**Kick-off: indoor restaurant delivery robot with advertising screen**

Restaurants are short of runners. They want a robot that carries dishes from kitchen to table by itself, brings back empties, and shows advertising on the way. We plan 3,000 a year.

**Carrying**
- Three levels: 5 kg on each of the two upper ones, 10 kg on the lowest.
- Each level takes a 250 mm plate lying flat, with 190 mm clear above it.
- Guests take dishes from either side or from behind.

**Moving**
- 1 m/s on the level; ramps of 5 degrees; sills of 5 mm.
- Passes a 500 mm aisle and turns on the spot within a 600 mm circle.
- Stops from full speed within 800 mm on the level. Emergency stop to ISO 13850.
- If it touches a wall ahead while creeping, it must sense this before the screen is hit.

**Size and mass**
- No taller than 1,250 mm, so that staff see over it.
- Under 45 kg empty, for two people to lift.

**Screens**
- An 18.5 inch portrait screen facing forward, and a touchscreen for standing staff.

**Power**
- 9 hours on one charge at a mean draw of 55 W, from a 25.9 V lithium battery.
- It must use our existing dock. Two sprung fingers, 23 mm apart, press upward on the robot 32 mm above the floor and 55 mm in from its rear edge.

**Surroundings**
- Indoors, among people, with spilled soup and daily wet wiping. Staff must be able to change a battery or a drive motor without dismantling the robot.

**Cost**
- EUR 2,500 for parts and assembly, with tooling spread over four years.

**Means**
- We assemble and test in-house. Regional suppliers cast, forge, machine, form, weld, extrude, print and mould in metals and plastics, and we buy electronics, drives and glass from catalogues.

**Design reasoning**

**What an evening's work asks**

Empty, the robot should weigh about 38 kg, so with 20 kg of dishes it stands on the floor with 58 x 9.81 = 569 N. On a 5 degree ramp gravity pulls it back with 50 N. Starting at 0.375 m/s2 adds 22 N and rolling about 11 N, so the drive must push with some 83 N. The harder question is whether the driven tyres grip.

**Turning between chairs**

Two driven wheels steer by their difference in speed, and the place of their axle decides the turning circle. With the axle near the rear, 140 mm behind the middle, the screen's corners would swing at a radius of about 390 mm, a 780 mm circle. I put the axle in the middle. The screen housing's front corners then swing widest, at about 270 mm, which makes a 540 mm circle. The body is 384 mm wide and leaves 58 mm on each side in a 500 mm aisle.

A middle axle needs castors in front and behind. Six rigid wheels would lose contact on any floor that is not flat, so all six are sprung.

**Keeping the driven tyres down**

Each wheel trails on an arm pivoted 88 mm ahead of the axle, and a spring and damper press it down. The spring gives 46 N and moves 1.33 times as far as the wheel: 61 N at the tyre, plus about 32 N for the weight of arm and motor, makes 93 N. Two tyres so carry half of the empty robot. The wheel can drop 6 mm and rise 9 mm. The arms are milled from 20 mm aluminium plate and swing on bought plain bushes.

The wheels are bought 6.5 inch hub motors, rated 8 N m. The ramp needs 83 / 2 x 0.0825 = 3.4 N m each, and 1 m/s needs only 116 rpm. A geared motor beside each wheel would take the room where the battery lies, for torque that isn't needed.

The castors are four of one bought type, rated 30 kg. The worst load, braking down a ramp with full trays, is estimated at 170 N on each front one.

**One column, open on three sides**

Four corner posts would carry the trays stiffly, but would stand where guests reach in, and the screen would still need a support. One column at the front carries screen, trays and touchscreen, and leaves both sides and the rear free.

Two hollow aluminium profiles, 16 x 40 mm, form it. A 100 N hand on a tray's rim stresses them by less than 15 MPa, so strength doesn't set the section. Their 12 mm flanges are there for threads: the cross ties, tray supports and head bracket screw into tapped holes, which set their heights.

**Trays held at one end**

A folded steel channel reaches back under each tray, with three welded ribs across it. The weakest section is at the first rib's notch. A 100 N hand on the rear rim, 251 mm away, and 5 kg of dishes give 29 N m there. On a section modulus of 139 mm3, ignoring the rib, that is about 210 MPa. S235 would be nearly at yield, so the channel and ribs are S355, 2.5 mm thick. The moulded tray closes round them. Both levels use the same tray, which saves a second set of moulds.

**Sheet inside, moulded shells outside**

The chassis is two plates joined by four posts. The floor plate is 5 mm steel, where weight does no harm. The deck plate, 230 mm up, is 6 mm aluminium; in steel it would weigh over 3 kg more. The cost aim decides against a cast chassis: its dies would come on top of the 20 moulds that covers, trays and small plastic parts already need. Laser cutting needs none.

The covers are ABS, mostly 3 mm thick. Vacuum forming has cheaper tools, but screw bosses and seam tongues would have to be glued in, 3,000 times a year. Injection moulding forms them with the wall. It asks for draft, and for seams where the pull changes.

**Where the soup goes**

The lowest level is a dish about 18 mm deep. Its edge sits on closed-cell foam squeezed from 3 to 2 mm, with an upstand behind it. Silicone plugs close its screw wells. Each tray has an upstand round the column higher than its rim, so a spill leaves outward.

**Stopping and touching**

The stop button has two contacts. One makes the drive brake at 0.75 m/s2: 1.33 s and 670 mm from 1 m/s. The other cuts the drive's supply 1.7 s after the press, once the robot stands. On a ramp, speed and braking are halved.

A lidar looks out of a slot about 190 mm above the floor, where it meets shins and chair legs, and depth sensors watch what is higher and lower. Below them stands a soft bumper with a pressure strip. Its nose is 8 mm ahead of the screen and the strip closes within 3 mm.

**Power and wires**

The battery holds 25.9 x 28 = 725 Wh. With 20.8 Ah in the same case it would run for 9.8 h when new, and an 8 % loss of capacity would use up the margin, so the pack has denser cells. Screens, computers, sensors and lights draw about 44 W, which leaves 11 W of the mean for driving. The pack lies low between the wheels. Nickel-plated brass pads under the rear meet the dock's fingers, with a ramp for them to ride in.

Motor leads leave through the hollow axles and loop to the drive. The main loom climbs between the uprights. Battery, screen and touchscreen leads have spare loops, so that each part is unplugged outside.

**Building and mending**

Castors and lidar go on the floor plate first. The deck follows with the wheel arms already pinned in their posts, then electronics, column, screens and trays. The waist cover round the column's foot goes on before the column. The other base covers close after the trays and come off with the column standing. Hub motors, servo drive and battery enter from below: two screws release a motor's axle, four the battery's hatch.

**Check against the brief**

- Loads: the trays' steel holds on paper, at about 210 MPa against a yield of 355. The lowest level's 10 kg rests on a rubber prop and four screw wells; to be tested. A 100 N hand is estimated to drop a tray's rim by 5.5 mm; to be tested.
- Plate and clear height: met on the two lower levels. The smallest floor is 279 mm deep. Clear heights are 285 mm over the lowest level and 220 mm over the middle one. Over the top tray the neck leans back: at the front edge of a plate set at the pad's rear it is about 200 mm above the pad, which leaves 190 mm only over plates up to about 10 mm high. For deeper ones the neck's back must move forward.
- Access from three sides: met.
- Speed: met by the motors' rating: 160 W / 8 N m = 20 rad/s, or 1.65 m/s at the tyre.
- Ramp and sill: missed on wet floors for now, and to be tested. Laden, the tyres need an estimated friction of 0.42 braking down the ramp and 0.46 at the sill, which a wet floor may not give. The wheel springs must press harder, at the castors' expense; how much, wet-floor trials must show.
- Aisle and turning: met as drawn, 384 mm and about 540 mm; the new bumper and the longer base must stay within 600 mm.
- Stopping: 670 mm by calculation; to be tested, as is ISO 13850. For that the red button still needs a yellow ground, and its circuit's performance level must be worked out.
- Sensing a wall before the screen is hit: missed in part. It works when the wall is met squarely. Beyond about 6 degrees off square the screen's corner arrives first. After the strip closes, 5 mm remain, enough to stop only from below 0.09 m/s. Creeping is therefore held to 0.05 m/s, which stops within 2 mm and leaves strip and drive 3 / 50 = 0.06 s to respond; to be tested. Nose and strip must still reach round the screen's corners, inside the turning circle.
- Height and mass: met, about 1,120 mm and 38 kg before brakes, ballast and longer base.
- Screens: met, 18.5 inches upright in front, and a 10.1 inch touchscreen 1,040 mm up, tilted 30 degrees toward standing staff.
- Running time: met, 725 / 55 = 13.2 h with a new pack. After a 20 % loss of capacity it still gives 0.8 x 28 x 25.9 / 9 = 64 W for 9 h. That leaves 9 W for the brakes' coils, whose draw is to be checked.
- Dock: pads match in height (32 mm), pitch (23 mm) and place (flat from about 40 to 70 mm in), and must stay 55 mm in from the longer base's edge; docking to be tested.
- Wet wiping: to be tested.
- Changing battery and motors: nothing is dismantled, but the hatch is 36 mm above the floor and the pack 120 mm high, so the robot must first be raised or laid down. A stand for this is still to be drawn and tried. For a motor the battery comes out first, because the motor's lead ends at the drive above it.
- Cost: not costed. Parts, assembly and the moulds' share in 12,000 robots must be priced against EUR 2,500 before release. Laser-cut plates, shared trays and one castor type serve it.

Two more weak spots must go. There is no parking brake: unpowered, as after an emergency stop, the robot creeps down a 5 degree ramp at an estimated 0.5 m/s and must not be left there. With ballast up to 45 kg and full trays, gravity pulls with 56 N, so the hub motors need spring-applied brakes that hold 56 / 2 x 0.0825 = 2.3 N m each even when worn, with a hand release so that staff can wheel away a robot with a flat pack. Their coils will draw some power, and their room beside the wheels is to be checked. With its wheels held, a backward push of about 40 N at the touchscreen lifts the front castors of the empty robot. The rear castors must move back, with ballast low down, until a 100 N hand there can't tip it over; they already stand near the floor plate's edge, so the base must grow to the rear and the dock's pads move with it. How far is to be worked out with the harder wheel springs, which lift the front castors sooner, and within 45 kg and the turning circle; pushes from behind and from the side are to be tested.

Not yet in the model that follows:
- Release waits for brakes, longer base, rear castors, ballast, wheel springs, bumper, the neck's back, the stop button's yellow ground and the service stand.

design.py (build123d, millimetres) builds the pieces and their assembly, and ends with product, the parts list, where each made piece names the folder of its shop programs. Its other words: bodies: what moves as one, the first standing still; joins: how the copies of a body hold; joints: a tree, each at 0 in the pose drawn; stops: copies that meet at the end of a range; loops: pins that close a linkage; rolls: how it runs on the floor; springs: their two ends; cables: drawn only; order: each copy with the way it comes from, and how far; show: about six seconds of the product at work; along: threaded on before the wire is fixed; carries: the load of its use; yearly: how many are made in a year; spec: the ratings, loads, sizes and flows of such a product; drives: what moves each axis; tools: tool points with their payload. Part 1 of 4:

FILE: design.py
"""Restaurant delivery robot: two hub motors on sprung trailing arms, four sprung castors, two trays, an 18.5 inch display and a touchscreen head."""
import math
from itertools import accumulate

from build123d import *


WALL = 3
SEAM = 0.3
SUB = Mode.SUBTRACT
ON, UNDER = (Align.CENTER, Align.CENTER, Align.MIN), (Align.CENTER, Align.CENTER, Align.MAX)

# Base covers. A plan is (z, half width, front, rear, fullness in front, fullness behind).
BASE_PLANS = [(40, 189.3, 213, 224.5, 2.7, 2.62), (120, 188.5, 206, 223, 2.63, 2.6), (127, 188.4, 205.5, 221, 2.62, 2.58),
              (142, 188.2, 204, 211.5, 2.61, 2.52), (150, 188.1, 203.5, 209.5, 2.6, 2.5), (172, 187.8, 202, 209.2, 2.58, 2.5),
              (206, 187.4, 188, 208.8, 2.65, 2.5), (390, 185.4, 181.5, 206.8, 2.75, 2.5)]
SHELL_FOOT, SIDE_SEAM, WAIST_SEAM, WAIST_TOP = 52, -92, 213, 372
RIM_Z = 256
RIM_SWEEP = [(-30, RIM_Z), (-75, 259), (-116, 267.5), (-144, 289), (-159, 319), (-177, 400)]  # side view of the edge between white and dark
SLOT_BACK, SLOT_FLOOR, SLOT_ROOF, SLOT_FALL, ROOF_RISE = -117, 175, 206, 3.3, 1.2
SLOT_BLEND = [(3.2, -0.3), (1.7, 0.15), (0.7, 0.7), (0.1, 1.6), (-1.3, 4.2)]  # the slot's rounded edges, as (inset, height from the slot)
FRONT_EYE, FRONT_EYE_YAW = (89, -177, 161), 30
SIDE_EYE = (170, -12, 273)
EYE_TILT, EYE_PANE = 45, (38, 12, 1)
SPEAKER_Y, SPEAKER_Z, GRILLE_FIELD, GRILLE_PITCH, GRILLE_HOLE = 26, 201, (82, 54), 6.5, 1.8
PANEL_ZS, PANEL_HOLE = (230, 198, 166), 16.2  # power switch, brake release and charging socket
SWITCH_Z, RELEASE_Z, SOCKET_Z = PANEL_ZS
SKIRT_FOOT, SKIRT_TOP, SKIRT_WALL = 38, 58, 2.3
BUMPER_TOP, BUMPER_LEDGE, BUMPER_NOSE, BUMPER_WALL = 83, 68, 23.5, 2.6  # the nose stands 8 ahead of the screen, and its strip closes within 3
BUMPER_PEGS, PEG_D, LUG_END, STRIP_FOOT, STRIP_H, STRIP_LEAD_Z = [(-30, 76), (30, 76)], 6, -138, 42.2, 9.5, 48.5
LAP, LAP_T, WAIST_LIP = 6, 1.5, 2  # tongues behind the covers' seams
BIN_FLOOR, BIN_CREST, LINER_T = 275, 300, 2
SEAL_T, SEAL_W, SEAL_GAP, SEAL_INSET = 3, 4, 2, 0.7  # closed-cell foam under the deck cover's edge, squeezed by a third
DAM_INSET, DAM_T, DAM_H = 9, 2, 5  # an upstand behind the seal turns back what passes it

# Column: x across, y up along the lean, z forward from the glass.
LEAN = 3
COLUMN = Plane((0, -218, 613.5), (1, 0, 0), (0, -math.cos(math.radians(LEAN)), math.sin(math.radians(LEAN))))
GLASS = dict(half=140, front=110, rear=110, n=3.2, straight=134)
TAPE_T, GLASS_ROOM, DISPLAY_WINDOW, FACE_WINDOW = 1, 1, (234, 413), (220, 139)
GASKET_T, GASKET_GAP = 1.5, 1  # foam, squeezed by a third
GLASS_T, BORDER, PARTING, NECK_PARTING, BACK_DEPTH = 3, 21.5, 34, 48, 13
# Shoulder and neck: (outer x, outer y, x and y where the flat front ends).
SHOULDER = [(146, 214, 129, 207), (134, 231, 117, 224), (122, 243, 101, 235), (111, 254, 86, 243), (102, 266, 73, 253), (96, 280, 66, 268),
            (93, 294, 64, 284), (92, 307, 63, 299), (92, 320, 63, 313), (92, 336, 63, 330), (92, 360, 63, 355), (92, 400, 63, 398), (92, 450, 63, 450)]
NECK_FRONT = [(246, 0), (254, 3.2), (292, 20.8), (301, 22.8), (311, 21), (336, 10), (360, 6), (460, 6)]  # (y, depth behind the glass)
BOW_TIE_AT, BOW_TIE_TILT, CHIN_AT, CHIN_TILT = (0, 276, -13.4), -25, (0, 320, -17), 24
PANE_T, PANE_SEAT, CHIN_SLITS = 1.5, 1.2, [(-6, 26), (19, 14)]  # slits: (x, width)
CHIN_EYE_X = 7  # brings each lens of the chin sensor behind a slit
SPINE_HALF, SPINE_BACK = 90, 97
# Spine covers: (y, half width, depth of the widest line, depth of the back, fullness). The foot stands just proud of the deck cover's top all round, and drips onto its outside.
SPINE_ROWS = [(-242, 99.5, 0, 108, 6.6), (-212, 96.5, 12, 104.5, 4.1), (-180, 93.5, 24, 101, 2.9), (-147, 91.5, 32, 99, 2.45), (-114, 90.5, 36, 97.5, 2.26),
              (-80, SPINE_HALF, 38, SPINE_BACK, 2.2)]
SPINE_SCREWS, SPINE_WAY = [(s * x, y) for x, y in ((84, -180), (76, -70), (76, 5), (76, 175)) for s in (-1, 1)], (66, -234)
SPINE_SPLIT = -2.5  # the two spine covers meet inside the lower tray
# Neck cover: (height, half width, y of its widest line, y of its back).
NECK_ROWS = [(812, 88.3, -178, -111), (850, 88.3, -175, -108.7), (890, 89, -170, -107), (930, 92, -166, -104), (965, 92.5, -163, -96), (995, 92.5, -158, -81),
             (1018, 93, -152, -59), (1034, 93.5, -148, -32), (1044, 94, -144, -6), (1051, 94.5, -141, 14), (1056, 95, -139, 22), (1070, 95.5, -138, 25)]
LEDGE_SEAM, LEDGE_HALF, LEDGE_FALL = 1064, 96, 9
LEDGE = Plane((0, -125, 1097), (1, 0, 0), (0, math.sin(math.radians(LEDGE_FALL)), math.cos(math.radians(LEDGE_FALL))))
LEDGE_LENGTH, STOP_Y, PIN_HOLE_X, SKY_EYE_Y, SKY_EYE_D, SKY_LENS_D = 154, 56, 18.5, 105, 62, 20

# Head: the same axes as the column, from its own glass.
HEAD_LEAN = 30
HEAD = Plane((0, -178.5, 1039), (1, 0, 0), (0, -math.cos(math.radians(HEAD_LEAN)), math.sin(math.radians(HEAD_LEAN))))
FACE = dict(half=131, front=85.5, rear=85.5, n=4.6)
FACE_T, HEAD_BORDER, HEAD_PARTING, HEAD_DEPTH, HEAD_WALL = 2, 17, 21, 42, 2.5

# Trays: z = 0 is the seam between top and underside.
TRAY = dict(half=191.5, front=171, rear=206, n=(3.2, 2.35))
TRAY_Z, TRAY_PITCH, TRAY_Y = 825.5, 242, 20
TRAY_WALL, TRAY_FLOOR, TRAY_BELLY, TRAY_WING = 2.5, -1.5, -21, 15
UPSTAND = 8  # round the column, higher than the rim, so that a spill stays in the dish or leaves outward
LIGHT_H, SIDE_LIGHT_Y, REAR_LIGHT_X = 5, (-98, 112), 105
GRIP_SLANT, GRIP_PITCH, GRIP_GROOVE, STUD_PITCH, STUD_D, STUD_RING = 35, 7, 2.4, 42, 7, 14
TRAYS = [Pos(0, TRAY_Y - drop * math.tan(math.radians(LEAN)), TRAY_Z - drop) for drop in (TRAY_PITCH, 0)]

# Running gear
WHEEL_D, WHEEL_W, WHEEL_X = 165, 45, 143
CASTOR_X, CASTOR_Y, CASTOR_D, CASTOR_W, CASTOR_TRAIL = 83, -150, 50, 17, 14
AXLE_Z, AXLE_D, AXLE_FLATS = WHEEL_D / 2, 17, 15
# Each hub motor trails on a rocker that a coil-over presses down, so that the tyres bear half of the empty robot. The four castors, on springs of their own, keep it level.
ROCKER_X, ROCKER_T, ROCKER_TAIL, ROCKER_FOOT, ROCKER_TOP = 100, 20, 60, 75, 100
PIVOT_Y, PIVOT_Z, LUG_R = -88, 59, 11
LUG_T, LUG_REACH, LUG_MILL = 18, 19, 18  # the lug is faced on both sides, as the plate's thickness strays by 0.75
DROOP, BUMP = 3.8, 5.8  # degrees: the wheel drops 6 and rises 9
PIN_D, PIN_L, DOWEL_D, DOWEL_L, DOWEL_IN, PRESS = 10, 35, 4, 12, 7, 0.02
BUSH_D, BUSH_L, FLANGE_D, FLANGE_T, LEAD_IN = 12, 9, 18, 1, 0.5
CLAMP_Y, CLAMP_T, CLAMP_GAP = 14, 8, 1
AXLE_END, AXLE_SEAT, CAP_SEAT = ROCKER_X - ROCKER_T / 2, AXLE_D + 0.2, 2 * CLAMP_Y + 20
BUFFER_D, BUFFER_H, DROOP_Y = 15, 20, 42
POST_Y, LOWER_EYE, UPPER_EYE_Z = 90, (48, 86), 196  # the coil-over stands between the rocker's tail and the rear post, and moves 1.33 times as far as the wheel
DAMPER_D, ROD_D, ROD_END, ROD_SHOULDER, RING_H = 15, 6, 8, 24, 4
DAMPER_EYE, EYE_BORE, EYE_PLAY = (14, 10), 9, 0.2
JOURNAL_D, SLEEVE_BORE, SLEEVE_CHAMFER, COLLAR_D, COLLAR_H = EYE_BORE - 0.08, 6.2, 0.3, 12, 7
SPRING_WIRE, SPRING_D, SPRING_COILS, SPRING_FREE, SPRING_L, SPRING_FOOT = 2.2, 20, 8, 69, 60, 20  # 5.1 N/mm, and 46 N as it stands: 9 N/mm and 93 N at the tyre
CASTOR_TOP, CASTOR_STROKE, CASTOR_PIVOT = 80, 10, (-30, 40)  # fully out; its wheel trails on an arm, at 30 N/mm from a preload of 20 N
CASTOR_SPRING, CASTOR_SPRING_Y, CASTOR_SEAT, CASTOR_CHEEK = (14, 17), -19, 45, 2
CASTOR_HOLES, CASTOR_PLATE_T, CASTOR_SPAN, BRACKET_T, TOE, TOE_R = 36, 2.5, 41, 3, 10, 8
# A pair of castors: where they stand, how far they ride in, the skew and the feet of their brackets, and their room in the floor plate.
FRONT_PAIR = dict(x=CASTOR_X, y=CASTOR_Y, ride=2, skew=25, feet=57, room=41)
REAR_PAIR = dict(x=88, y=155, ride=0, skew=-33, feet=58, room=42)
WHEEL_ROOM, AXLE_ROOM, CABLE_ROOM = (WHEEL_W + 10, WHEEL_D + 5), (ROCKER_T + 3, CAP_SEAT + 4), (67, 18)  # the motor's cable bends up within the last

# Chassis
FLOOR_Z, FLOOR_T, DECK_Z, DECK_T = 41, 5, 230, 6
FLOOR_TOP, DECK_TOP = FLOOR_Z + FLOOR_T, DECK_Z + DECK_T
POST, POST_DOWEL, BAR_LENGTH = (ROCKER_T, 30), (0, 9), DECK_Z - FLOOR_TOP
FORK, FORK_X, FORK_SLOT, FORK_DEPTH, FORK_LEAD_IN = (40, 30), -2.5, LUG_T + 2 * FLANGE_T + 0.3, 36, 1  # the pivot post, about the rocker's middle plane
FORK_FEET, FORK_HEAD, FORK_DOWELS, FOOT_TAP_DEPTH = [(-16.5, y) for y in (-9.5, 9.5)], (-15, 0), [(11, y) for y in (-9.5, 9.5)], 13
TAP_DEPTH, TAP_RUN_OUT = 15, 3
BATTERY, BATTERY_Y, BATTERY_PLUG = (154, 110, 120), 20, (-45, 36)
CRADLE_T, STRAP_X, PAD_T, PAD_SQUEEZE = 1.5, 91, 3, 0.9
HATCH_SCREWS = [(x, y) for x in (-66, 66) for y in (-45, 65)]
STRAP_RISE = BATTERY[2] + PAD_T - PAD_SQUEEZE
LIDAR_Y, LIDAR_W, LIDAR_FRONT, LIDAR_BACK = -162, 66, -28, 44  # 45 ahead of the slot's back, for a fan of nearly 210 degrees
SHELF_Y, SHELF_FEET, LIDAR_HOLES = -108, [(x, -92) for x in (-25, 25)], [(-25, -14), (25, 36)]
EYE_BODY, EYE_BACK, EYE_HOLES, EYE_FOOT, EYE_SHEET = (44, 14, 10), -14.5, (-15, 15), 39, 1.5
EYE_LENSES = (-11, -5, 11)  # the stereo pair, and the projector between them
EYE_RISE = SIDE_EYE[2] - DECK_TOP
SHELF_TOP = FRONT_EYE[2] - EYE_RISE
ANGLE_REACH, ANGLE_FEET, ANGLE_T = DECK_Z - SPEAKER_Z, [(0, 14), (0, 26)], 2
FRONT_ANGLE, WAIST_ANGLE, SPEAKER_X = (130, -104), (115, -150), 160
BIN_SCREWS, BIN_PROP = [(-118, -60), (118, -60), (-122, 95), (122, 95)], (0, 24)
DRIVE, DRIVE_HOLES = (97, 150, 31), [(x, y) for x in (-22, 22) for y in (-69, 69)]
RESISTOR, RESISTOR_XY, RESISTOR_HOLES = (47.5, 65, 24), (-100, 5), [(x, y) for x in (-18.5, 18.5) for y in (-17.5, 17.5)]  # under the deck, which cools it
RESISTOR_FLANGE, RESISTOR_LUG = 3.5, (44, 12)
COMPUTER, COMPUTER_Y, COMPUTER_HOLES = (90, 92, 28), -34, [(x, y) for x in (-39, 39) for y in (-25, 25)]
PLUG, PORT_XS, PORT_ZS = (12, 10, 6.5), (-24, -8, 8, 24), (8, 17)  # plugs in two rows on the computer's front
SIDE_PORTS = {"left eye": (-1, -10, 0), "right eye": (1, -10, 0), "serial": (1, -10, 1), "power": (1, 10, 1), "imu": (1, 38, 0)}  # (side, y, row)
IMU_AT, IMU_HOLES = (72, 4), (-13, 13)
BOARD, BOARD_R, BOARD_Y, STANDOFF_H = (184, 96, 1.6), 3, 84, 6
BOARD_HOLES = [(x, y) for x in (-87, 87) for y in (-43, 43)]
SOCKETS = {"battery": (-46, 48), "drive": (46, 48), "dock": (-92, 27), "charger": (-92, 14), "switch": (-92, 1), "column": (-60, -48), "computer": (57, -48),  # on the board's edges
           "bumper": (92, 32), "serial": (92, 21), "gauge": (92, 7), "stop": (92, -7), "brake": (92, -20)}
UPRIGHT_SOCKETS = {"resistor": (5, 6), "release": (25, 6)}
CONTACT_Y, CONTACT_X, CONTACT_W, CONTACT_T, CONTACT_BLOCK, BLOCK_SCREW_X, BLOCK_FLOOR = 174, 11.5, 17, 1, (68, 48, 8), 27, 3.7
CONTACT_TAB, CONTACT_KNEE, CONTACT_RAMP, RAMP_RISE = -18, 12, 30, 6.5  # the dock's fingers ride in from behind, down a ramp that starts above the skirt's foot
TAB_TOP, TAB_SCREW_Z, FIN_T = 17, 12, 2.4
FRONT_WAY, WAY_SIZE, REAR_WAY = (0, -100), (68, 26), (0, 185)  # cable ways through the deck

# Inside the column and the head
UPRIGHT_X, UPRIGHT_W, UPRIGHT_FRONT, UPRIGHT_BACK, UPRIGHT_ENDS = 42, 16, -35, -75, (-230, 360)
UPRIGHT_WEB, UPRIGHT_FLANGE, BOLT_EDGE = 3, 12, 7  # every screw is tapped into a flange
GUSSET_T, GUSSET_X, GUSSET_FEET = 4, 76, (-136, -58)
GUSSET_BOLTS = [(-212, UPRIGHT_BACK + BOLT_EDGE), (-190, UPRIGHT_FRONT - BOLT_EDGE), (-132, UPRIGHT_BACK + BOLT_EDGE)]
TIE_YS, TIE_T, TIE_BOSS_X, TIE_BOARD_X = (-150, 55, 150), 2.5, 116, 22
LOW_PORTS = {"left speaker": (-28, 6), "loom": (-15, 14), "link": (1, 12), "display": (16, 12), "right speaker": (28, 6)}  # the interface computer's plugs as (x, width)
HIGH_PORTS, TRAY_PORT_X = {"plate sensor": (-28, 6), "spotlight": (-18, 6), "key": (-8, 6), "touchscreen": (16, 12)}, -6
NECK_BOLT_YS, CAMERA_HOLE_X, BRACKET_HALF = (306, 346), 25, 66
NECK_SCREW = (58, 290)
CARRIER_T, CARRIER_BOLTS, CARRIER_END = 2.5, (8, 48), 135
CARRIER_SCREWS = [(x, y) for x in (-32, 32) for y in (-75, 115)]
RIB_YS, RIB_HALF, RIB_LAP, RIB_PLAY, RIB_WAY = (-45, 27, 100), 156, 4, 0.2, (12, 5)  # steel ribs carry the tray out to 35 from its rim
TRAY_SCREWS, PLATE_EYE_Y = [(x, y) for x in (-114, 114) for y in (-66, 70)], -25
COVER_SCREWS = [(x, y) for x in (-137, 137) for y in (-180, -65, 65, 180)]
DISPLAY, DISPLAY_BARS, DISPLAY_BOSS_X, BAR_T = (254, 430, 11), (-125, 125), 137, 2
TOUCHSCREEN, TOUCH_BOARD, TOUCH_BOARD_Y, FACE_BOSS_X = (229, 149, 6), (150, 50, 3), 42, 121
TOUCH_SENSOR, FLEX_AT, FLEX_SLOT = (218, 137, 0.7), (117, 23), (3, 16)  # laminated to the face glass; its flat tail passes the bezel beside the panel
HEAD_SCREWS = [(x, y) for x in (-122, 122) for y in (-38, 38)]
HEAD_BOLTS = [(x, y) for x in (-45, 45) for y in (-25, 35)]
LEDGE_SCREWS, LEDGE_SHELF, SKY_HOLES = [(x, y) for x in (-44, 44) for y in (52, 96)], -18, (-11, 11)


# ---------------------------------------------------------------- outlines and skins

def sin(degrees):
    return math.sin(math.radians(degrees))


def cos(degrees):
    return math.cos(math.radians(degrees))


def ease(value, start, end):
    """0 before start, 1 past end, and a smooth step between."""
    t = min(max((value - start) / (end - start), 0), 1)
    return t * t * (3 - 2 * t)


def read(table, at):
    """The row of a table at this value of its first column."""
    low, high = next(((a, b) for a, b in zip(table, table[1:]) if at <= b[0]), table[-2:])
    t = max((at - low[0]) / (high[0] - low[0]), 0)
    return [a + (b - a) * t for a, b in zip(low[1:], high[1:])]


def oval(half, front, rear, n, inset=0.0, straight=0, steps=10):
    """The right half of a full-cornered oval as points from -y to +y. n: 2 is an ellipse, 5 nearly square."""
    points = []
    for k in range(-steps, steps + 1):
        length, power = (front, rear)[k > 0], n[k > 0] if isinstance(n, tuple) else n
        c, s = abs(cos(90 * k / steps)), abs(sin(90 * k / steps))
        r = (c ** power + s ** power) ** (-1 / power)
        normal = Vector((c * r) ** (power - 1) / half, (s * r) ** (power - 1) / length).normalized()
        x, y = half * c * r - inset * normal.X, length * s * r - inset * normal.Y + straight
        if k == 0 and straight:
            points += [(x, straight * t / 2) for t in range(-2, 3)]
        else:
            points.append((round(x, 9), math.copysign(y, k)))
    return points


def lifted(points, z, y=0):
    return [Vector(p[0], p[1] + y, z) for p in points]


def knots(points):
    return [0, *accumulate((b - a).length for a, b in zip(points, points[1:]))]


def half_ring(points, spacing):
    """A spline through the points, which leaves the middle plane squarely."""
    ways = [(points[i + 1] - points[i]) / (spacing[i + 1] - spacing[i]) for i in (0, -2)]
    ways = [Vector(ways[0].length, 0, 0), Vector(-ways[1].length, 0, 0) if points[-1].X < 1e-6 else ways[1]]
    return Edge.make_spline(points, ways, parameters=spacing, scale=False)


def ring(points, spacing=None):
    """A closed wire from its right half."""
    right = half_ring(points, spacing or knots(points))
    return Wire([right, right.mirror(Plane.YZ)])


def hull(*bands):
    """A symmetric solid skinned through bands of half rings: smooth within a band, creased between bands.
    Half rings that stop short of the middle plane are bridged straight across."""
    spacing = knots(bands[0][0])
    right = [Shell.make_loft([Wire([half_ring(points, spacing)]) for points in band], ruled=len(band) == 2).face() for band in bands]
    if bands[0][0][0].X > 1e-6:
        edges = [(edge, edge @ 0.5) for face in right for edge in face.edges()]
        free = [edge for edge, middle in edges if sum((middle - other).length < 0.01 for _, other in edges) == 1]
        ends = [Face.make_surface_from_curves(edge, edge.mirror(Plane.YZ)) for edge in free]
    else:
        ends = [Face(ring(points, spacing)) for points in (bands[0][0], bands[-1][-1])]
    return Solid(Shell([*right, *(face.mirror(Plane.YZ) for face in right), *ends])).fix()


def straight_hull(rings):
    return hull(*zip(rings, rings[1:]))


def skin(inset, *bands):
    """The hull through these bands: smooth where it shows, and from ring to ring on the hidden side of a wall."""
    return hull(*(pair for band in bands for pair in zip(band, band[1:]))) if inset else hull(*bands)


def round_over(steps=6, last=86):
    """Shares (across, along) of a rounded edge, from the flat face to the drafted side."""
    return [(sin(last * k / steps) / sin(last), (1 - cos(last * k / steps)) / (1 - cos(last))) for k in range(steps + 1)]


def across(*corners, radius=0, reach=400):
    """A block that runs through the robot from side to side; its section has corners (y, z) or (y, z, radius)."""
    with BuildPart() as block:
        with BuildSketch(Plane.YZ) as section:
            Polygon(*[c[:2] for c in corners], align=None)
            for c in corners:
                if r := c[2] if len(c) > 2 else radius:
                    fillet(section.vertices().sort_by_distance(c[:2])[0], r)
        extrude(amount=reach, both=True)
    return block.part


def side_of(plane, size=2000):
    """All that lies in front of a plane."""
    return Solid.make_box(size, size, size, Plane(plane.from_local_coords((-size / 2, -size / 2, 0)), plane.x_dir, plane.z_dir))


def above(z):
    return side_of(Plane.XY.offset(z))


def below(z):
    return side_of(Plane((0, 0, z), (1, 0, 0), (0, 0, -1)))


def behind(y):
    return side_of(Plane((0, y, 0), (1, 0, 0), (0, 1, 0)))


def ahead(y):
    return side_of(Plane((0, y, 0), (1, 0, 0), (0, -1, 0)))


def local(plane, shape):
    return plane.location.inverse() * shape


def peg(at, way, d, length, draft=0.0):
    """A pin from a point along a direction; with draft it grows that way."""
    plane = Plane(at, z_dir=way)
    if draft:
        return Solid.make_cone(d / 2, d / 2 + length * math.tan(math.radians(draft)), length, plane)
    return Solid.make_cylinder(d / 2, length, plane)


UP, DOWN, FORWARD, REARWARD = Vector(0, 0, 1), Vector(0, 0, -1), Vector(0, -1, 0), Vector(0, 1, 0)
GATE_FLATS = {"deck": 208.2, "ledge": LEDGE_LENGTH - 0.6, "back": 1 - GLASS["front"] - GLASS["straight"] - BORDER}  # small flats where the gates are cut off
BOSS_D, PILOT_D, WELL_D, WELL_WALL = 7, 2.8, 9, 2
LOOSE_M4 = 5.2  # in the wide covers, for the scatter of their shrinkage


def pilots(tops, way, depth=9):
    """Holes for 3.5 mm thread-forming screws."""
    return [peg(top, way, PILOT_D, depth, -0.5) for top in tops]


def bosses(tops, way, length):
    return [peg(top, way, BOSS_D, length, 0.7) for top in tops]


def wells(seats, way, length, share=1.0, floor=2.5, d=WELL_D):
    """Screw wells whose floors bear on the seats. share: 1 gives their outside, 0 their bore."""
    return [peg(Vector(seat) + way * floor * (1 - share), way, d + 2 * WELL_WALL * share, length, 1.5) for seat in seats]


def through(seats, way, d=4.5, length=5):
    return [peg(Vector(seat) - way * 0.5, way, d, length) for seat in seats]


def facing(at, yaw, tilt):
    """A plane at this point that looks out to the front, turned to the right by yaw and up by tilt."""
    return Plane(at, (cos(yaw), sin(yaw), 0), (sin(yaw) * cos(tilt), -cos(yaw) * cos(tilt), sin(tilt)))


FRONT_EYES = [facing((s * FRONT_EYE[0], *FRONT_EYE[1:]), s * FRONT_EYE_YAW, EYE_TILT) for s in (-1, 1)]
SIDE_EYES = [facing((s * SIDE_EYE[0], *SIDE_EYE[1:]), s * 90, EYE_TILT) for s in (-1, 1)]
BOW_TIE = Plane(BOW_TIE_AT, (1, 0, 0), (0, -sin(BOW_TIE_TILT), cos(BOW_TIE_TILT)))
CHIN = Plane(CHIN_AT, (1, 0, 0), (0, -sin(CHIN_TILT), cos(CHIN_TILT)))


def aperture(plane, way, size=(33, 9), depth=9):
    """A sensor's opening in a slanted wall, drawn along the pull of the mould."""
    with BuildSketch(plane) as outline:
        SlotOverall(*size)
    return Solid.extrude(outline.sketch.face().moved(Location(way * -depth)), way * 2 * depth)


# ---------------------------------------------------------------- base covers

def base_plan(z, inset=0.0):
    half, front, rear, *n = read(BASE_PLANS, z)
    return oval(half, front, rear, tuple(n), inset)


def base_edge(z, y):
    """The base's half width at this height and y."""
    half, front, rear, *n = read(BASE_PLANS, z)
    return half * (1 - abs(y / (front, rear)[y > 0]) ** n[y > 0]) ** (1 / n[y > 0])


def round_the_base(z, inset, stations):
    """Places for screws on both sides, at these stations of the plan."""
    return [(side * round(x), round(y)) for side in (-1, 1) for x, y in (base_plan(z, inset)[k] for k in stations)]


def base_body(heights, inset=0.0):
    return straight_hull([lifted(base_plan(z, inset), z) for z in heights])


def over_rim(rise=0.0):
    """All that lies above and behind the sweeping edge of the white covers."""
    sweep = [(y + rise * ease(z, RIM_Z, 340), z + rise * (1 - ease(z, 290, 400))) for y, z in RIM_SWEEP]
    with BuildPart() as block:
        with BuildSketch(Plane.YZ):
            with BuildLine():
                ThreePointArc(*sweep[:3])
                ThreePointArc(*sweep[2:5])
                Polyline(*sweep[4:], (sweep[5][0], 700), (400, 700), (400, sweep[0][1]), sweep[0])
            make_face()
        extrude(amount=400, both=True)
    return block.part


def scoop(eye, grow):
    """The facet under the lidar slot in which a front sensor sits; its inner flank runs out gently toward the lidar."""
    out = math.copysign(1, eye.origin.X)
    with BuildPart() as cut:
        for height, flare, run_out in ((-grow, 0.4 * grow, -0.2 * grow), (40, 48 + 1.6 * grow, 56 + grow)):
            with BuildSketch(eye.offset(height)):
                with Locations((out * (8 - run_out / 2), 9 - flare / 4)):
                    RectangleRounded(82 + 2 * flare + run_out, 44 + 1.5 * flare, 6 + flare / 4)
        loft(ruled=True)
        add(above(SLOT_FLOOR + 10), mode=SUB)
    return cut.part


def front_body(inset=0.0):
    fall, rise = (120 * math.tan(math.radians(angle)) for angle in (SLOT_FALL, ROOF_RISE))
    back, floor, roof = SLOT_BACK + inset, SLOT_FLOOR - inset, SLOT_ROOF - 1 + inset
    with BuildPart() as body:
        add(base_body((40 - inset, 172, 206, 220 + inset), inset))
        add(across((back, floor, 2 + inset), (back, roof, 2 + inset), (back - 120, roof + rise), (back - 120, floor - fall)), mode=SUB)
        add([scoop(eye, inset) for eye in FRONT_EYES], mode=SUB)
    return body.part


def slot_blend(z, slope, way):
    """What is taken off to round the slot's upper edge (way is 1) or its lower one (-1)."""
    level = lambda y, height: z + way * ((SLOT_BACK - y) * math.tan(math.radians(slope)) + height)
    low, high = SLOT_BLEND[0][1] + 0.1, SLOT_BLEND[-1][1] - 0.3
    with BuildPart() as blend:
        add(across(*[(y, level(y, height)) for y, height in ((SLOT_BACK - 3, low), (SLOT_BACK - 3, high), (SLOT_BACK - 120, high), (SLOT_BACK - 120, low))]))
        add(hull([[Vector(x, y, level(y, height)) for x, y in base_plan(z + 3 * way, inset)] for inset, height in SLOT_BLEND]), mode=SUB)
    return blend.part


def lidar_notch():
    with BuildPart() as notch:
        for y, half in ((LIDAR_Y + LIDAR_FRONT - 1, LIDAR_W / 2 + 0.7), (SLOT_BACK + 8, LIDAR_W / 2 + 2)):
            with BuildSketch(Plane.XZ.offset(-y)):
                Polygon((-half, 160), (half, 160), (half, SLOT_ROOF - 3), (-half, SLOT_ROOF - 3), align=None)
        loft()
    return notch.part


FRONT_BOSSES = [(s * FRONT_ANGLE[0], FRONT_ANGLE[1], DECK_Z - ANGLE_REACH) for s in (-1, 1)]
WAIST_BOSSES = [(s * WAIST_ANGLE[0], WAIST_ANGLE[1], DECK_TOP + ANGLE_REACH) for s in (-1, 1)]


def laps(heights):
    """The tongues by which a front cover reaches behind both edges of the rear shell."""
    with BuildPart() as tongue:
        for z in heights:
            with BuildSketch(Plane((base_edge(z, SIDE_SEAM) - WALL - 1.5 * SEAM, SIDE_SEAM - SEAM, z))):
                Polygon((1.5, 0), (0, 0), (-0.15, LAP), (-LAP_T, LAP), (-LAP_T - 0.4, -14), align=None)
        loft(ruled=True)
    return [tongue.part, tongue.part.mirror(Plane.YZ)]


def make_front_shell():
    """Its foot wraps the edge of the floor plate, which takes kicks and backs the bumper's strip."""
    with BuildPart() as shell:
        add(front_body())
        add([slot_blend(SLOT_ROOF - 1, ROOF_RISE, 1), slot_blend(SLOT_FLOOR, SLOT_FALL, -1)], mode=SUB)
        with BuildPart(mode=SUB):
            add(front_body(WALL))
            add(bosses(FRONT_BOSSES, FORWARD, 12), mode=SUB)
        add([behind(SIDE_SEAM - SEAM), above(WAIST_SEAM), below(FLOOR_Z + SEAM)], mode=SUB)
        add(laps((SHELL_FOOT + 2, 172, 206, WAIST_SEAM - WAIST_LIP - 1)))
        add([peg((x, -220, z), REARWARD, PEG_D + 0.2, 20, 0.5) for x, z in BUMPER_PEGS] + [peg((0, -220, STRIP_LEAD_Z), REARWARD, 4, 20)], mode=SUB)
        add([lidar_notch(), *pilots(FRONT_BOSSES, FORWARD), *(aperture(eye, REARWARD) for eye in FRONT_EYES)], mode=SUB)
    return shell.part


def waist_body(inset=0.0):
    return base_body((206 + inset / 10, 390 - inset), inset)


def waist_lip(share=1.0):
    """The step by which the waist cover reaches down behind the front shell. share: 1 gives its outside, 0 its inside."""
    return base_body((WAIST_SEAM - WAIST_LIP - 1 + share, WAIST_SEAM + WALL + 1 - share), WALL + SEAM + LAP_T * (1 - share))


def make_waist_cover():
    with BuildPart() as cover:
        add(waist_body())
        with BuildPart(mode=SUB):
            add(waist_body(WALL))
            add([*bosses(WAIST_BOSSES, FORWARD, 22), below(WAIST_SEAM + WALL)], mode=SUB)
        add([below(WAIST_SEAM + SEAM), above(WAIST_TOP)], mode=SUB)
        add(waist_lip())
        add(waist_lip(0), mode=SUB)
        add([behind(SIDE_SEAM - SEAM), over_rim(), *pilots(WAIST_BOSSES, FORWARD, 13)], mode=SUB)
        add(laps((WAIST_SEAM + WALL + 2, RIM_Z - 6)))
    return cover.part


def rear_body(inset=0.0):
    with BuildPart() as body:
        add(base_body((40 - inset, 120, 127, 142, 150, 300), inset))
        add([over_rim(-inset), ahead(SIDE_SEAM - 15)], mode=SUB)
    return body.part


RIM_SEATS = [(x, y, DECK_TOP) for x, y in round_the_base(RIM_Z, 18, (8, 15))]
GRILLE = [(SPEAKER_Y + u, SPEAKER_Z + v) for row in range(-4, 5) for k in range(-7, 7)
          if math.hypot((u := (k + row % 2 / 2) * GRILLE_PITCH) / GRILLE_FIELD[0], (v := row * GRILLE_PITCH * sin(60)) / GRILLE_FIELD[1]) < 0.5]


def grille_pins(side):
    return [peg((side * 179, y, z), (side, 0, 0), GRILLE_HOLE - 0.2, 13, 1) for y, z in GRILLE]


def panel_pins(length=12):
    return [peg((0, 203, z), REARWARD, PANEL_HOLE, length, 1) for z in PANEL_ZS]


def rim_dam():
    """The upstand on the rear shell's flange, inside the deck cover."""
    wall = lambda inset, draft: straight_hull([lifted(base_plan(RIM_Z, inset + rise * sin(draft)), RIM_Z + rise) for rise in (-4, 4 * DAM_H)])
    with BuildPart() as dam:
        add(wall(DAM_INSET, 1) & over_rim(-WALL / 2))
        add([wall(DAM_INSET + DAM_T, -1), over_rim(DAM_H)], mode=SUB)
    return dam.part


def make_rear_shell(side_holes=True):
    with BuildPart() as shell:
        add(rear_body())
        with BuildPart(mode=SUB):
            add(rear_body(WALL))
            add(wells(RIM_SEATS, UP, 30), mode=SUB)
        add(rim_dam())
        add([ahead(SIDE_SEAM), below(SHELL_FOOT)], mode=SUB)
        with BuildSketch(Plane.XY.offset(RIM_Z - 6)):  # the top flange is open in the middle, and narrow at the side sensors
            add(Face(ring(lifted(base_plan(RIM_Z, 27), 0))))
            with Locations((0, SIDE_EYE[1])):
                RectangleRounded(349, 64, 8)
        extrude(amount=25, mode=SUB)
        add(wells(RIM_SEATS, UP, 30, 0) + through(RIM_SEATS, UP, LOOSE_M4), mode=SUB)
        if side_holes:
            add(grille_pins(-1) + grille_pins(1) + panel_pins(), mode=SUB)
    return shell.part


# Deck cover, by stations from the front to the side: (edge x, y, z), (crest x, y, z), (floor x, y).
BIN_FRONT = [((0, -180, 440), (0, -131, 420), (0, -113)), ((35, -179, 434), (30, -131, 416), (28, -113)), ((66, -176, 414), (58, -131, 404), (52, -112)),
             ((87, -171.5, 386), (80, -132, 382), (72, -109)), ((107, -165, 355), (96, -131, 356), (88, -104)), ((124.5, -156.5, 318), (108, -124, 329), (101, -96)),
             ((142.5, -143.5, 291), (120, -111, 311), (112, -86)), ((157, -128, 277), (132, -95, 303), (122, -74)), ((170, -107, 267), (144, -74, 300), (132, -59)),
             ((180.5, -76, 261), (154, -50, 299), (141, -40)), ((186.2, -38, RIM_Z + SEAL_GAP), (161, -22, 299), (147, -17))]


def bin_stations():
    rear = zip(oval(187.2, 1, 209, 2.5, steps=8)[8:], oval(163, 1, 174, 2.5, steps=8)[8:], oval(149, 1, 160, 2.5, steps=8)[8:])
    rows = BIN_FRONT + [((*e, RIM_Z + SEAL_GAP), (c[0], c[1] + 10, BIN_CREST), (f[0], f[1] + 10)) for e, c, f in rear]
    return [(Vector(e), Vector(c), Vector(*f, BIN_FLOOR)) for e, c, f in rows]


def bin_rings(inset):
    """Rings from below the outer edge, over the rounded crest, to the floor."""
    ribs = []
    for edge, crest, floor in bin_stations():
        out, back = crest + (edge - crest).normalized() * 11, crest + (floor - crest).normalized() * 9
        belly = Vector(edge.X, edge.Y, 0).normalized() * 1.2 + UP * 0.8
        slope = [edge + (out - edge) * t + belly * (4 * t * (1 - t)) for t in (-0.25, 0.15, 0.55)]
        ribs.append([*slope, *(out * (1 - t) ** 2 + crest * 2 * t * (1 - t) + back * t * t for t in (0, 0.25, 0.5, 0.75, 1)), floor])
    rings = []
    for k in range(len(ribs[0])):
        points = []
        for i, rib in enumerate(ribs):
            along = ribs[min(i + 1, len(ribs) - 1)][k] - ribs[max(i - 1, 0)][k] if 0 < i < len(ribs) - 1 else Vector(1 if i == 0 else -1, 0, 0)
            inward = sum(((b - a).normalized() for a, b in zip(rib[max(k - 1, 0):k + 1], rib[max(k - 1, 0) + 1:k + 2])), Vector())
            normal = along.cross(inward).normalized()
            points.append(rib[k] - ((normal + UP) / (1 + normal.Z) if k == len(rib) - 1 else normal) * inset)
        rings.append(points)
    return rings


def pocket(eye, grow):
    """The recess in the dark shoulder from which a side sensor looks out and up."""
    x, y, z = eye.origin
    with BuildPart() as cut:
        with BuildSketch(Plane((x + math.copysign(4, x), y, z - 16), (0, 1, 0), UP)):
            SlotOverall(66 + 2 * grow, 17 + 2 * grow)
        extrude(amount=60, taper=-11)
        add([side_of(Plane(eye.origin - eye.z_dir * grow, eye.x_dir, -eye.z_dir)), below(z - 7 - grow)], mode=SUB)
    return cut.part


def bin_body(inset=0.0):
    rings = bin_rings(inset)
    foot = [Vector(p.X, p.Y, 225 - inset) for p in rings[0]]
    with BuildPart() as body:
        add(skin(inset, [foot, rings[0]], rings[:4], rings[3:8], rings[7:]))
        add([pocket(eye, inset) for eye in SIDE_EYES], mode=SUB)
    return body.part


BIN_SEATS = [(x, y, DECK_TOP) for x, y in BIN_SCREWS]


def make_deck_cover():
    with BuildPart() as cover:
        add(bin_body() & over_rim(SEAL_GAP))
        add(bin_body(WALL), mode=SUB)
        add([above(WAIST_TOP), behind(GATE_FLATS["deck"])], mode=SUB)
        add(wells(BIN_SEATS, UP, BIN_FLOOR - DECK_TOP - 1.5))
        add(wells(BIN_SEATS, UP, 45, 0) + through(BIN_SEATS, UP, LOOSE_M4) + [aperture(eye, UP, depth=7) for eye in SIDE_EYES], mode=SUB)
    return cover.part


def make_deck_seal():
    """Stuck under the deck cover's edge, from one side of the column round to the other."""
    with BuildPart() as seal:
        add(base_body((RIM_Z - 5, WAIST_TOP), SEAL_INSET) & over_rim(SEAL_GAP - SEAL_T))
        add([base_body((RIM_Z - 6, WAIST_TOP + 1), SEAL_INSET + SEAL_W), over_rim(SEAL_GAP)], mode=SUB)
    return seal.part


def make_deck_liner():
    with BuildPart() as liner:
        add(straight_hull([[Vector(f.X * 0.985, f.Y * 0.985, z) for _, _, f in bin_stations()] for z in (0, LINER_T)]))
    return liner.part


def skirt_body(inset=0.0):
    share = inset / SKIRT_WALL
    rows = [(-2.8 + inset, SKIRT_TOP + 4 + inset), (-2.3 + inset, SKIRT_FOOT + 5.5), (-1.3 + 1.9 * share, SKIRT_FOOT + 2 + 1.8 * share), (1.5, SKIRT_FOOT + (FLOOR_Z - SKIRT_FOOT) * share)]
    return straight_hull([lifted(base_plan(SHELL_FOOT, i), z) for i, z in rows])


SKIRT_SEATS = [(x, y, SKIRT_FOOT) for x, y in round_the_base(SHELL_FOOT, 10, (9, 13, 18))]


def make_skirt():
    with BuildPart() as skirt:
        add(skirt_body())
        add(skirt_body(SKIRT_WALL), mode=SUB)
        add([above(SKIRT_TOP), ahead(SIDE_SEAM)], mode=SUB)
        with BuildSketch(Plane.XY.offset(SKIRT_FOOT - 1)):  # the flange under the floor plate
            add(Face(ring(lifted(base_plan(SHELL_FOOT, 17), 0))))
            with Locations(*CASTORS[2:]):
                Circle(REAR_PAIR["room"])
        extrude(amount=4.5, mode=SUB)
        add(through(SKIRT_SEATS, UP, LOOSE_M4), mode=SUB)
    return skirt.part


def nose_plan(z, inset, share=1.0):
    """The base's plan, drawn forward into the bumper's nose."""
    return [(x, y - BUMPER_NOSE * share * ease(-y, 75, 235) / ease(210, 75, 235)) for x, y in base_plan(z, inset)]


def bumper_body(inset=0.0):
    band, drop = -BUMPER_WALL - SEAM + inset, inset * 0.9
    nose = [(band - 0.2, 1.02, SKIRT_FOOT - inset) if inset else (band + 0.6, 0.96, SKIRT_FOOT), (band, 1, SKIRT_FOOT + 4)]
    ledge = [(band + 0.4, 0.86, 60 - drop), (band + 0.45, 0.79, 64.5 - drop), (band + 0.5, 0.58, 67 - drop), (band + 0.55, 0.3, BUMPER_LEDGE + 0.3 - drop), (band + 0.6, 0.05, BUMPER_LEDGE + 1.3 - drop)]
    rings = [lifted(nose_plan(SHELL_FOOT, i - 0.3, share), z) for i, share, z in nose + ledge] + [lifted(base_plan(BUMPER_TOP, band), BUMPER_TOP + 5 + inset)]
    return skin(inset, rings[:2], rings[1:3], rings[2:7], rings[6:])


def over_bumper():
    return across((-400, BUMPER_TOP), (-136, BUMPER_TOP, 10), (-108, SKIRT_TOP, 10), (400, SKIRT_TOP), (400, 400), (-400, 400))


BUMPER_SEATS = [(x, y, SKIRT_FOOT) for x, y in round_the_base(SHELL_FOOT, 10, (6, 7))]


def make_bumper():
    """Screwed under the floor plate at its two ends, and pegged into the front shell above the nose, which is free to give."""
    with BuildPart() as bumper:
        add(bumper_body())
        with BuildPart(mode=SUB):
            add(bumper_body(BUMPER_WALL))
            with BuildSketch(Plane.XY.offset(FLOOR_Z)):  # lugs
                Polygon((200, SIDE_SEAM + 5), (166, SIDE_SEAM + 5), (146, LUG_END), (200, LUG_END), align=None)
                mirror(about=Plane.YZ)
            extrude(amount=10, dir=DOWN, mode=SUB)
            add([peg((x, -215, z), REARWARD, PEG_D + 0.2, 14, -1) for x, z in BUMPER_PEGS], mode=SUB)
        add([over_bumper(), behind(SIDE_SEAM - SEAM), *through(BUMPER_SEATS, UP, LOOSE_M4)], mode=SUB)
    return bumper.part


# ---------------------------------------------------------------- column covers

def behind_parting(gap=0.0):
    """All that lies behind the seam between the screen surround and the covers at its back."""
    return across((-500, -PARTING - gap), (225, -PARTING - gap, 150), (300, -NECK_PARTING - gap, 150), (700, -NECK_PARTING - gap), (700, -400), (-500, -400))


def parting_depth(y):
    return PARTING + (NECK_PARTING - PARTING) * ease(y, 205, 320)


def housing_stations(inset):
    """Up the right side of the screen housing and neck: the outline's point, its inward normal, and where the flat front ends."""
    lower = [(*o, *i) for o, i in zip(oval(**GLASS, inset=-BORDER), oval(**GLASS, inset=-2.5)) if o[0] > 5 and o[1] < 197]
    rows, stations = lower + SHOULDER, []
    for k, row in enumerate(rows):
        before, point, after = (Vector(r[:2]) for r in (rows[max(k - 1, 0)], row, rows[min(k + 1, len(rows) - 1)]))
        along = sum((d.normalized() for d in (point - before, after - point) if d.length), Vector())
        inward = UP.cross(along).normalized() if k else Vector(0, 1, 0)
        stations.append((point + inward * inset, inward, Vector(row[2:])))
    return stations


def surround_body(inset=0.0):
    rings = []
    for u, v in round_over(7):
        points = []
        for outer, _, inner in housing_stations(inset):
            slope = (read(NECK_FRONT, inner.Y + 4)[0] - read(NECK_FRONT, inner.Y - 4)[0]) / 8
            p = inner + (outer - inner) * u
            front = read(NECK_FRONT, inner.Y + (p.Y - inner.Y) * ease(inner.Y, 240, 270))[0] + inset * math.hypot(1, slope)
            points.append(p + DOWN * (front + (parting_depth(outer.Y) + 3 + inset / 3 - front) * v))
        points[-1] -= Vector(0, inset, 0)
        rings.append(points)
    return skin(inset, rings)


def in_head(plane):
    """All that lies in front of the head's back, in the coordinates of this plane."""
    return local(plane, side_of(HEAD.offset(-HEAD_DEPTH - SEAM)))


def head_room():
    return in_head(COLUMN) & behind(326)


def pane_seat(outline, thickness, grow=0.0):
    """The recess for a cover glass on its tape, or with grow the wall round it."""
    return straight_hull([lifted(oval(**outline, inset=-0.25 - grow), -thickness - TAPE_T - grow), lifted(oval(**outline, inset=-0.45 - grow), 2)])


def bow_wing(grow=0.0):
    with BuildSketch() as wing:
        with BuildLine():
            Line((14, 5), (14, -5))
            RadiusArc((14, -5), (66, -12.5), -85)
            Line((66, -12.5), (66, 12.5))
            RadiusArc((66, 12.5), (14, 5), -85)
        make_face()
        fillet(wing.vertices().group_by(Axis.X)[-1], 7.5)
        fillet(wing.vertices().group_by(Axis.X)[0], 5)
        if grow:
            offset(amount=grow)
    return wing.sketch


def bow_knot(grow=0.0):
    with BuildSketch() as knot:
        RectangleRounded(17 + 2 * grow, 17 + 2 * grow, 5 + grow)
    return knot.sketch


def chin_outline(grow=0.0):
    with BuildSketch() as chin:
        RectangleRounded(66 + 2 * grow, 15 + 2 * grow, 5 + grow)
    return chin.sketch


def neck_recesses():
    seats = [(BOW_TIE, bow_wing, 0), (BOW_TIE, bow_wing, 180), (BOW_TIE, bow_knot, 0), (CHIN, chin_outline, 0)]
    return [Solid.make_loft([plane.offset(h).location * Rot(0, 0, turn) * shape(grow).face().outer_wire() for h, grow in ((-PANE_SEAT, 0.1), (1.8, 1.8))], ruled=True) for plane, shape, turn in seats]


COVER_SEATS = [(x, y, -PARTING) for x, y in COVER_SCREWS]
DISPLAY_BACK = -GLASS_T - TAPE_T - WALL - GASKET_GAP - DISPLAY[2]
DISPLAY_BOSSES = [(s * DISPLAY_BOSS_X, y, DISPLAY_BACK) for s in (-1, 1) for y in DISPLAY_BARS]
CHIN_PAD = -4

def make_screen_surround():
    with BuildPart() as surround:
        add(surround_body())
        add([behind_parting(), head_room(), pane_seat(GLASS, GLASS_T)], mode=SUB)
        with BuildPart(mode=SUB):
            add(surround_body(WALL))
            add(pane_seat(GLASS, GLASS_T, WALL), mode=SUB)
            add(bosses(COVER_SEATS, UP, 30) + bosses(DISPLAY_BOSSES, UP, 13), mode=SUB)
            with BuildSketch(CHIN.offset(CHIN_PAD)):  # flat pad for the chin sensor
                with Locations((CHIN_EYE_X, 0)):
                    Rectangle(48, 14)
            extrude(amount=3, taper=-30, mode=SUB)
        with BuildSketch():
            RectangleRounded(*DISPLAY_WINDOW, 12)
        extrude(amount=-10, mode=SUB)
        add(pilots(COVER_SEATS, UP, PARTING - 7.2) + pilots(DISPLAY_BOSSES, UP, 11.8) + neck_recesses(), mode=SUB)
        add([peg((x, BOW_TIE_AT[1], -24), UP, 11, 18) for x in (-46, 0, 46)] + [aperture(CHIN.shift_origin(CHIN.from_local_coords((CHIN_EYE_X / 2, 0))), UP, (46, 8), 7)], mode=SUB)
    return surround.part


SPINE_FACE = -PARTING - BACK_DEPTH


def pillow_body(inset=0.0):
    rings = []
    for u, v in round_over(5):
        points = []
        for outer, inward, _ in housing_stations(inset):
            depth = parting_depth(outer.Y)
            back = depth + BACK_DEPTH + SEAM - inset * (1 + 0.06 * ease(outer.Y, 215, 250))
            points.append(outer + inward * (BACK_DEPTH - inset) * (1 - u) + DOWN * (back + (depth - 3 - inset / 3 - back) * v))
        rings.append(points[:-4])
    return skin(inset, rings) - (below(SPINE_FACE + inset) & ahead(202))


def over_spine():
    """Above the back shell's seat for the spine cover, whose edge falls to the rear for draft."""
    end = COLUMN.to_local_coords(Vector(0, -110, TRAY_Z + TRAY_BELLY + 0.5))
    return side_of(Plane(end, (1, 0, 0), (0, cos(3), -sin(3))))


def spine_body(inset=0.0):
    rows = SPINE_ROWS + [(230, *SPINE_ROWS[-1][1:])]
    rings = [[Vector(x, y, -widest - d) for x, d in oval(half, back - widest, back - widest, n, inset)] for y, half, widest, back, n in rows]
    return hull(rings[:-1], rings[-2:])


SPLIT_Z = TRAYS[0].position.Z + SPINE_SPLIT
NECK_FOOT = TRAY_Z - 3.5


def past_spine(lower):
    """Beyond both ends of the lower or the upper spine cover. Every end has draft."""
    foot, top = (WAIST_TOP, SPLIT_Z) if lower else (SPLIT_Z, NECK_FOOT - SEAM)
    y = (top - COLUMN.origin.Z - SPINE_FACE * sin(LEAN)) / cos(LEAN)
    return [side_of(Plane((0, y, SPINE_FACE), (1, 0, 0), (0, cos(1), -sin(1)))), local(COLUMN, below(foot + SEAM))]


SPINE_BOSSES, SPINE_PILOT = [(x, y, SPINE_FACE) for x, y in SPINE_SCREWS], 22


def spine_shell(lower):
    seats, tray = (SPINE_BOSSES[:4], TRAYS[0]) if lower else (SPINE_BOSSES[4:], TRAYS[1])
    sill = COLUMN.to_local_coords(tray.position + Vector(0, -137, TRAY_BELLY + 0.5))
    with BuildPart() as shell:
        add(spine_body())
        add(spine_body(WALL), mode=SUB)
        add([above(SPINE_FACE), *past_spine(lower)], mode=SUB)
        add([boss & spine_body(WALL / 2) for boss in bosses(seats, DOWN, 50)])
        add(pilots(seats, DOWN, SPINE_PILOT), mode=SUB)
        with BuildSketch(Plane.XY.offset(-70)):  # the tray's carrier passes here
            with Locations((0, sill.Y)):
                RectangleRounded(109, 30, 2, align=(Align.CENTER, Align.MIN))
        extrude(amount=-35, taper=-1, mode=SUB)
    return shell.part


def make_spine_cover():
    return spine_shell(lower=False)


def make_lower_spine_cover():
    return spine_shell(lower=True)


def neck_notch():
    """Between the white shoulders, where the dark neck cover stands."""
    with BuildPart() as notch:
        with BuildSketch(Plane.XZ.offset(-150)):
            Polygon((-89.3, -20), (89.3, -20), (90.9, -100), (-90.9, -100), align=None)
        extrude(amount=-300)
        add(over_spine(), mode=Mode.INTERSECT)
        add(side_of(Plane((0, 290, -60), (1, 0, 0), (0, cos(3), -sin(3)))))
    return notch.part


TIE_BOSSES = [(s * TIE_BOSS_X, y, UPRIGHT_FRONT) for s in (-1, 1) for y in TIE_YS]


def make_back_shell():
    with BuildPart() as shell:
        add(pillow_body())
        add(behind_parting(SEAM / 2), mode=Mode.INTERSECT)
        with BuildPart(mode=SUB):
            add(pillow_body(WALL))
            add(bosses(TIE_BOSSES, DOWN, 11) + wells(COVER_SEATS, DOWN, BACK_DEPTH - 1), mode=SUB)
        add([neck_notch(), ahead(GATE_FLATS["back"])], mode=SUB)
        with BuildSketch(Plane.XY.offset(SPINE_FACE - 2)):  # the uprights pass here
            with Locations((0, SPINE_WAY[1])):
                RectangleRounded(2 * SPINE_WAY[0], 460, 10, align=(Align.CENTER, Align.MIN))
        extrude(amount=8, mode=SUB)
        add(wells(COVER_SEATS, DOWN, BACK_DEPTH, 0) + through(COVER_SEATS, DOWN) + through(SPINE_BOSSES, UP) + pilots(TIE_BOSSES, DOWN), mode=SUB)
    return shell.part


def neck_body(inset=0.0):
    rows, rings = NECK_ROWS, []
    for k, (z, half, middle, back) in enumerate(rows):
        before, after = rows[max(k - 1, 0)], rows[min(k + 1, len(rows) - 1)]
        flare = math.atan2(after[3] - before[3], after[0] - before[0]) if k < len(rows) - 1 else 0
        fullness = 2.4 - 0.3 * ease(z, 850, 900) + 0.2 * ease(z, 990, 1050)
        outline = oval(half - inset, 40, back - middle - inset * math.cos(flare), (2, fullness))
        rings.append([COLUMN.to_local_coords(p) for p in lifted(outline, z + inset * math.sin(flare), middle)])
    return hull(rings[:-1], rings[-2:])


NECK_SEATS = [(s * NECK_SCREW[0], NECK_SCREW[1], UPRIGHT_FRONT) for s in (-1, 1)]
KEY_AT, KEY = (0, 22, 1059), (38, 7)
SPOT_AT, SPOT_WAY, SPOT_D = Vector(0, -14, 1041.5), Vector(0, sin(19), -cos(19)), 14
SPOTS = [SPOT_AT + Vector(x, 0, 0) for x in (-10, 10)]


def lamp_pins():
    return [local(COLUMN, peg(at - SPOT_WAY * 7, SPOT_WAY, SPOT_D, 14)) for at in SPOTS]


def make_neck_cover(lamp_holes=True):
    with BuildPart() as cover:
        add(neck_body())
        add(neck_body(WALL), mode=SUB)
        add(behind_parting(SEAM), mode=Mode.INTERSECT)
        add([well & neck_body(WALL / 2) for well in wells(NECK_SEATS, DOWN, 60, d=8)])
        add([in_head(COLUMN), local(COLUMN, above(LEDGE_SEAM)), local(COLUMN, below(NECK_FOOT))], mode=SUB)
        add(wells(NECK_SEATS, DOWN, 60, 0, d=8) + through(NECK_SEATS, DOWN), mode=SUB)
        with BuildSketch(Plane(COLUMN.to_local_coords(Vector(KEY_AT)))):  # confirmation key
            SlotOverall(*KEY)
        extrude(amount=8, both=True, mode=SUB)
        if lamp_holes:
            add(lamp_pins(), mode=SUB)
    return cover.part


def ledge_body(inset=0.0):
    plan = lambda i, z: lifted(oval(LEDGE_HALF, 40, LEDGE_LENGTH, (2, 2.3), i), z)
    edge = [plan(inset + (13 - inset) * (1 - u), -inset - (9 - inset) * v) for u, v in round_over(5, 87)]
    return skin(inset, edge, [edge[-1], plan(inset - 1, -45 - inset)])


LEDGE_BOSSES = [(x, y, LEDGE_SHELF) for x, y in LEDGE_SCREWS]


def make_ledge_cap():
    with BuildPart() as cap:
        add(ledge_body())
        add(ledge_body(WALL), mode=SUB)
        add(bosses(LEDGE_BOSSES, UP, -LEDGE_SHELF - 2))
        add([in_head(LEDGE), local(LEDGE, below(LEDGE_SEAM + SEAM)), *pilots(LEDGE_BOSSES, UP, 15.2), behind(GATE_FLATS["ledge"])], mode=SUB)
        add([peg((0, STOP_Y, -5), UP, PANEL_HOLE, 6), peg((0, SKY_EYE_Y, -5), UP, 30, 6), peg((0, SKY_EYE_Y, -1), UP, SKY_EYE_D + 0.4, 2, 2)], mode=SUB)
        add(peg((PIN_HOLE_X, STOP_Y, -1.5), UP, 2, 2, 2), mode=SUB)
    return cap.part


# ---------------------------------------------------------------- head

def chin_notch(grow):
    """The flat under the head that clears the view of the chin sensor."""
    y = -FACE["front"] - HEAD_BORDER + 2.2 + grow
    with BuildPart() as notch:
        for z, back in ((5, 1), (-HEAD_PARTING, 0), (-HEAD_DEPTH - 5, 1)):
            with BuildSketch(Plane.XY.offset(z)):
                Polygon((-40 - grow / 3, y + back), (40 + grow / 3, y + back), (56 + grow / 3, y - 10), (-56 - grow / 3, y - 10), align=None)
        loft(ruled=True)
    return notch.part


def head_body(front, inset=0.0):
    """The bezel's or the back's half of the head."""
    flat, face, way = (-2.5, 0, 1) if front else (9, -HEAD_DEPTH, -1)
    reach = abs(face + HEAD_PARTING) + inset / 3 - inset
    rings = [lifted(oval(**FACE, inset=flat + (inset - HEAD_BORDER - flat) * u), face - way * (inset + reach * v)) for u, v in round_over()]
    with BuildPart() as body:
        add(skin(inset, rings))
        add(chin_notch(inset), mode=SUB)
    return body.part


HEAD_SEATS = [(x, y, -HEAD_PARTING) for x, y in HEAD_SCREWS]
TOUCHSCREEN_BACK = -FACE_T - TAPE_T - HEAD_WALL - GASKET_GAP - TOUCHSCREEN[2]
FACE_BOSSES = [(s * FACE_BOSS_X, 0, TOUCHSCREEN_BACK) for s in (-1, 1)]


def make_head_bezel():
    with BuildPart() as bezel:
        add(head_body(True))
        add(pane_seat(FACE, FACE_T), mode=SUB)
        with BuildPart(mode=SUB):
            add(head_body(True, HEAD_WALL))
            add(pane_seat(FACE, FACE_T, HEAD_WALL), mode=SUB)
            add(bosses(HEAD_SEATS, UP, 18) + bosses(FACE_BOSSES, UP, 8), mode=SUB)
        with BuildSketch():
            RectangleRounded(*FACE_WINDOW, 3)
            with Locations(FLEX_AT):
                RectangleRounded(*FLEX_SLOT, 1)
        extrude(amount=-8, mode=SUB)
        add(pilots(HEAD_SEATS, UP, 15.3) + pilots(FACE_BOSSES, UP, 8.3), mode=SUB)
    return bezel.part


def make_head_back():
    with BuildPart() as back:
        add(head_body(False))
        with BuildPart(mode=SUB):
            add(head_body(False, HEAD_WALL))
            add(wells(HEAD_SEATS, DOWN, 25, d=8), mode=SUB)
        add(wells(HEAD_SEATS, DOWN, 25, 0, d=8) + through(HEAD_SEATS, DOWN), mode=SUB)
        add(through([(x, y, -HEAD_DEPTH) for x, y in HEAD_BOLTS], UP) + [peg((0, 0, -HEAD_DEPTH - 1), UP, 26, 5)], mode=SUB)
    return back.part


# ---------------------------------------------------------------- trays

def tray_ring(inset, z, wing=0.0):
    """A ring of the tray; its front rises into two wings beside the column."""
    return [Vector(x, y, z + wing * TRAY_WING * ease(-edge[1], 136, 170)) for (x, y), edge in zip(oval(**TRAY, inset=inset, steps=14), oval(**TRAY, steps=14))]


def column_notch(gap=0.0, heights=(-40, 40), draft=0.0):
    middle = COLUMN.from_local_coords((0, 218, -38)).Y - TRAY_Y
    return straight_hull([lifted(oval(SPINE_HALF + 1.2 + gap + z * sin(draft), 60, SPINE_BACK - 38 + 2.5 + gap + z * sin(draft), 2.35), z, middle) for z in heights])


def tray_top_body(inset=0.0):
    share = inset / TRAY_WALL
    mix = lambda outer, inner: [a + (b - a) * share for a, b in zip(outer, inner)]
    rows = [mix((17, TRAY_FLOOR, 0), (15.5, TRAY_FLOOR - TRAY_WALL, 0)), mix((8.5, 4, 1), (6.4, 2.3, 1)), mix((6.8, 5.1, 1), (5.7, 2.75, 1)), mix((4.6, 5.5, 1), (4.7, 3, 1)),
            mix((2.4, 5, 1), (3.7, 2.8, 1)), mix((0.9, 3.8, 1), (3, 2.3, 1)), mix((0.2, 2, 1), (2.65, 1.5, 1)), mix((0, 0, 1), (2.5, -0.6, 1))]
    rings = [tray_ring(*row) for row in rows]
    foot = tray_ring(rows[-1][0] - 0.2, -30 - inset)
    return skin(inset, rings[:2], rings[1:7], [rings[6], foot])


def over_tray_seam(rise=0.0):
    return across((-400, TRAY_WING + rise), (-167, TRAY_WING + rise, 10), (-139, rise, 10), (400, rise), (400, 200), (-400, 200))


def under_tray_seam():
    """Below the seam, outside the dish of the top."""
    return below(40).cut(over_tray_seam(), straight_hull([tray_ring(4.5, -10), tray_ring(4.5, 50)]))


CARRIER_FLOOR = TRAY_BELLY + TRAY_WALL
TRAY_BOSSES = [(x, y, CARRIER_FLOOR + CARRIER_T) for x, y in CARRIER_SCREWS] + [(x, y, CARRIER_FLOOR) for x, y in TRAY_SCREWS]
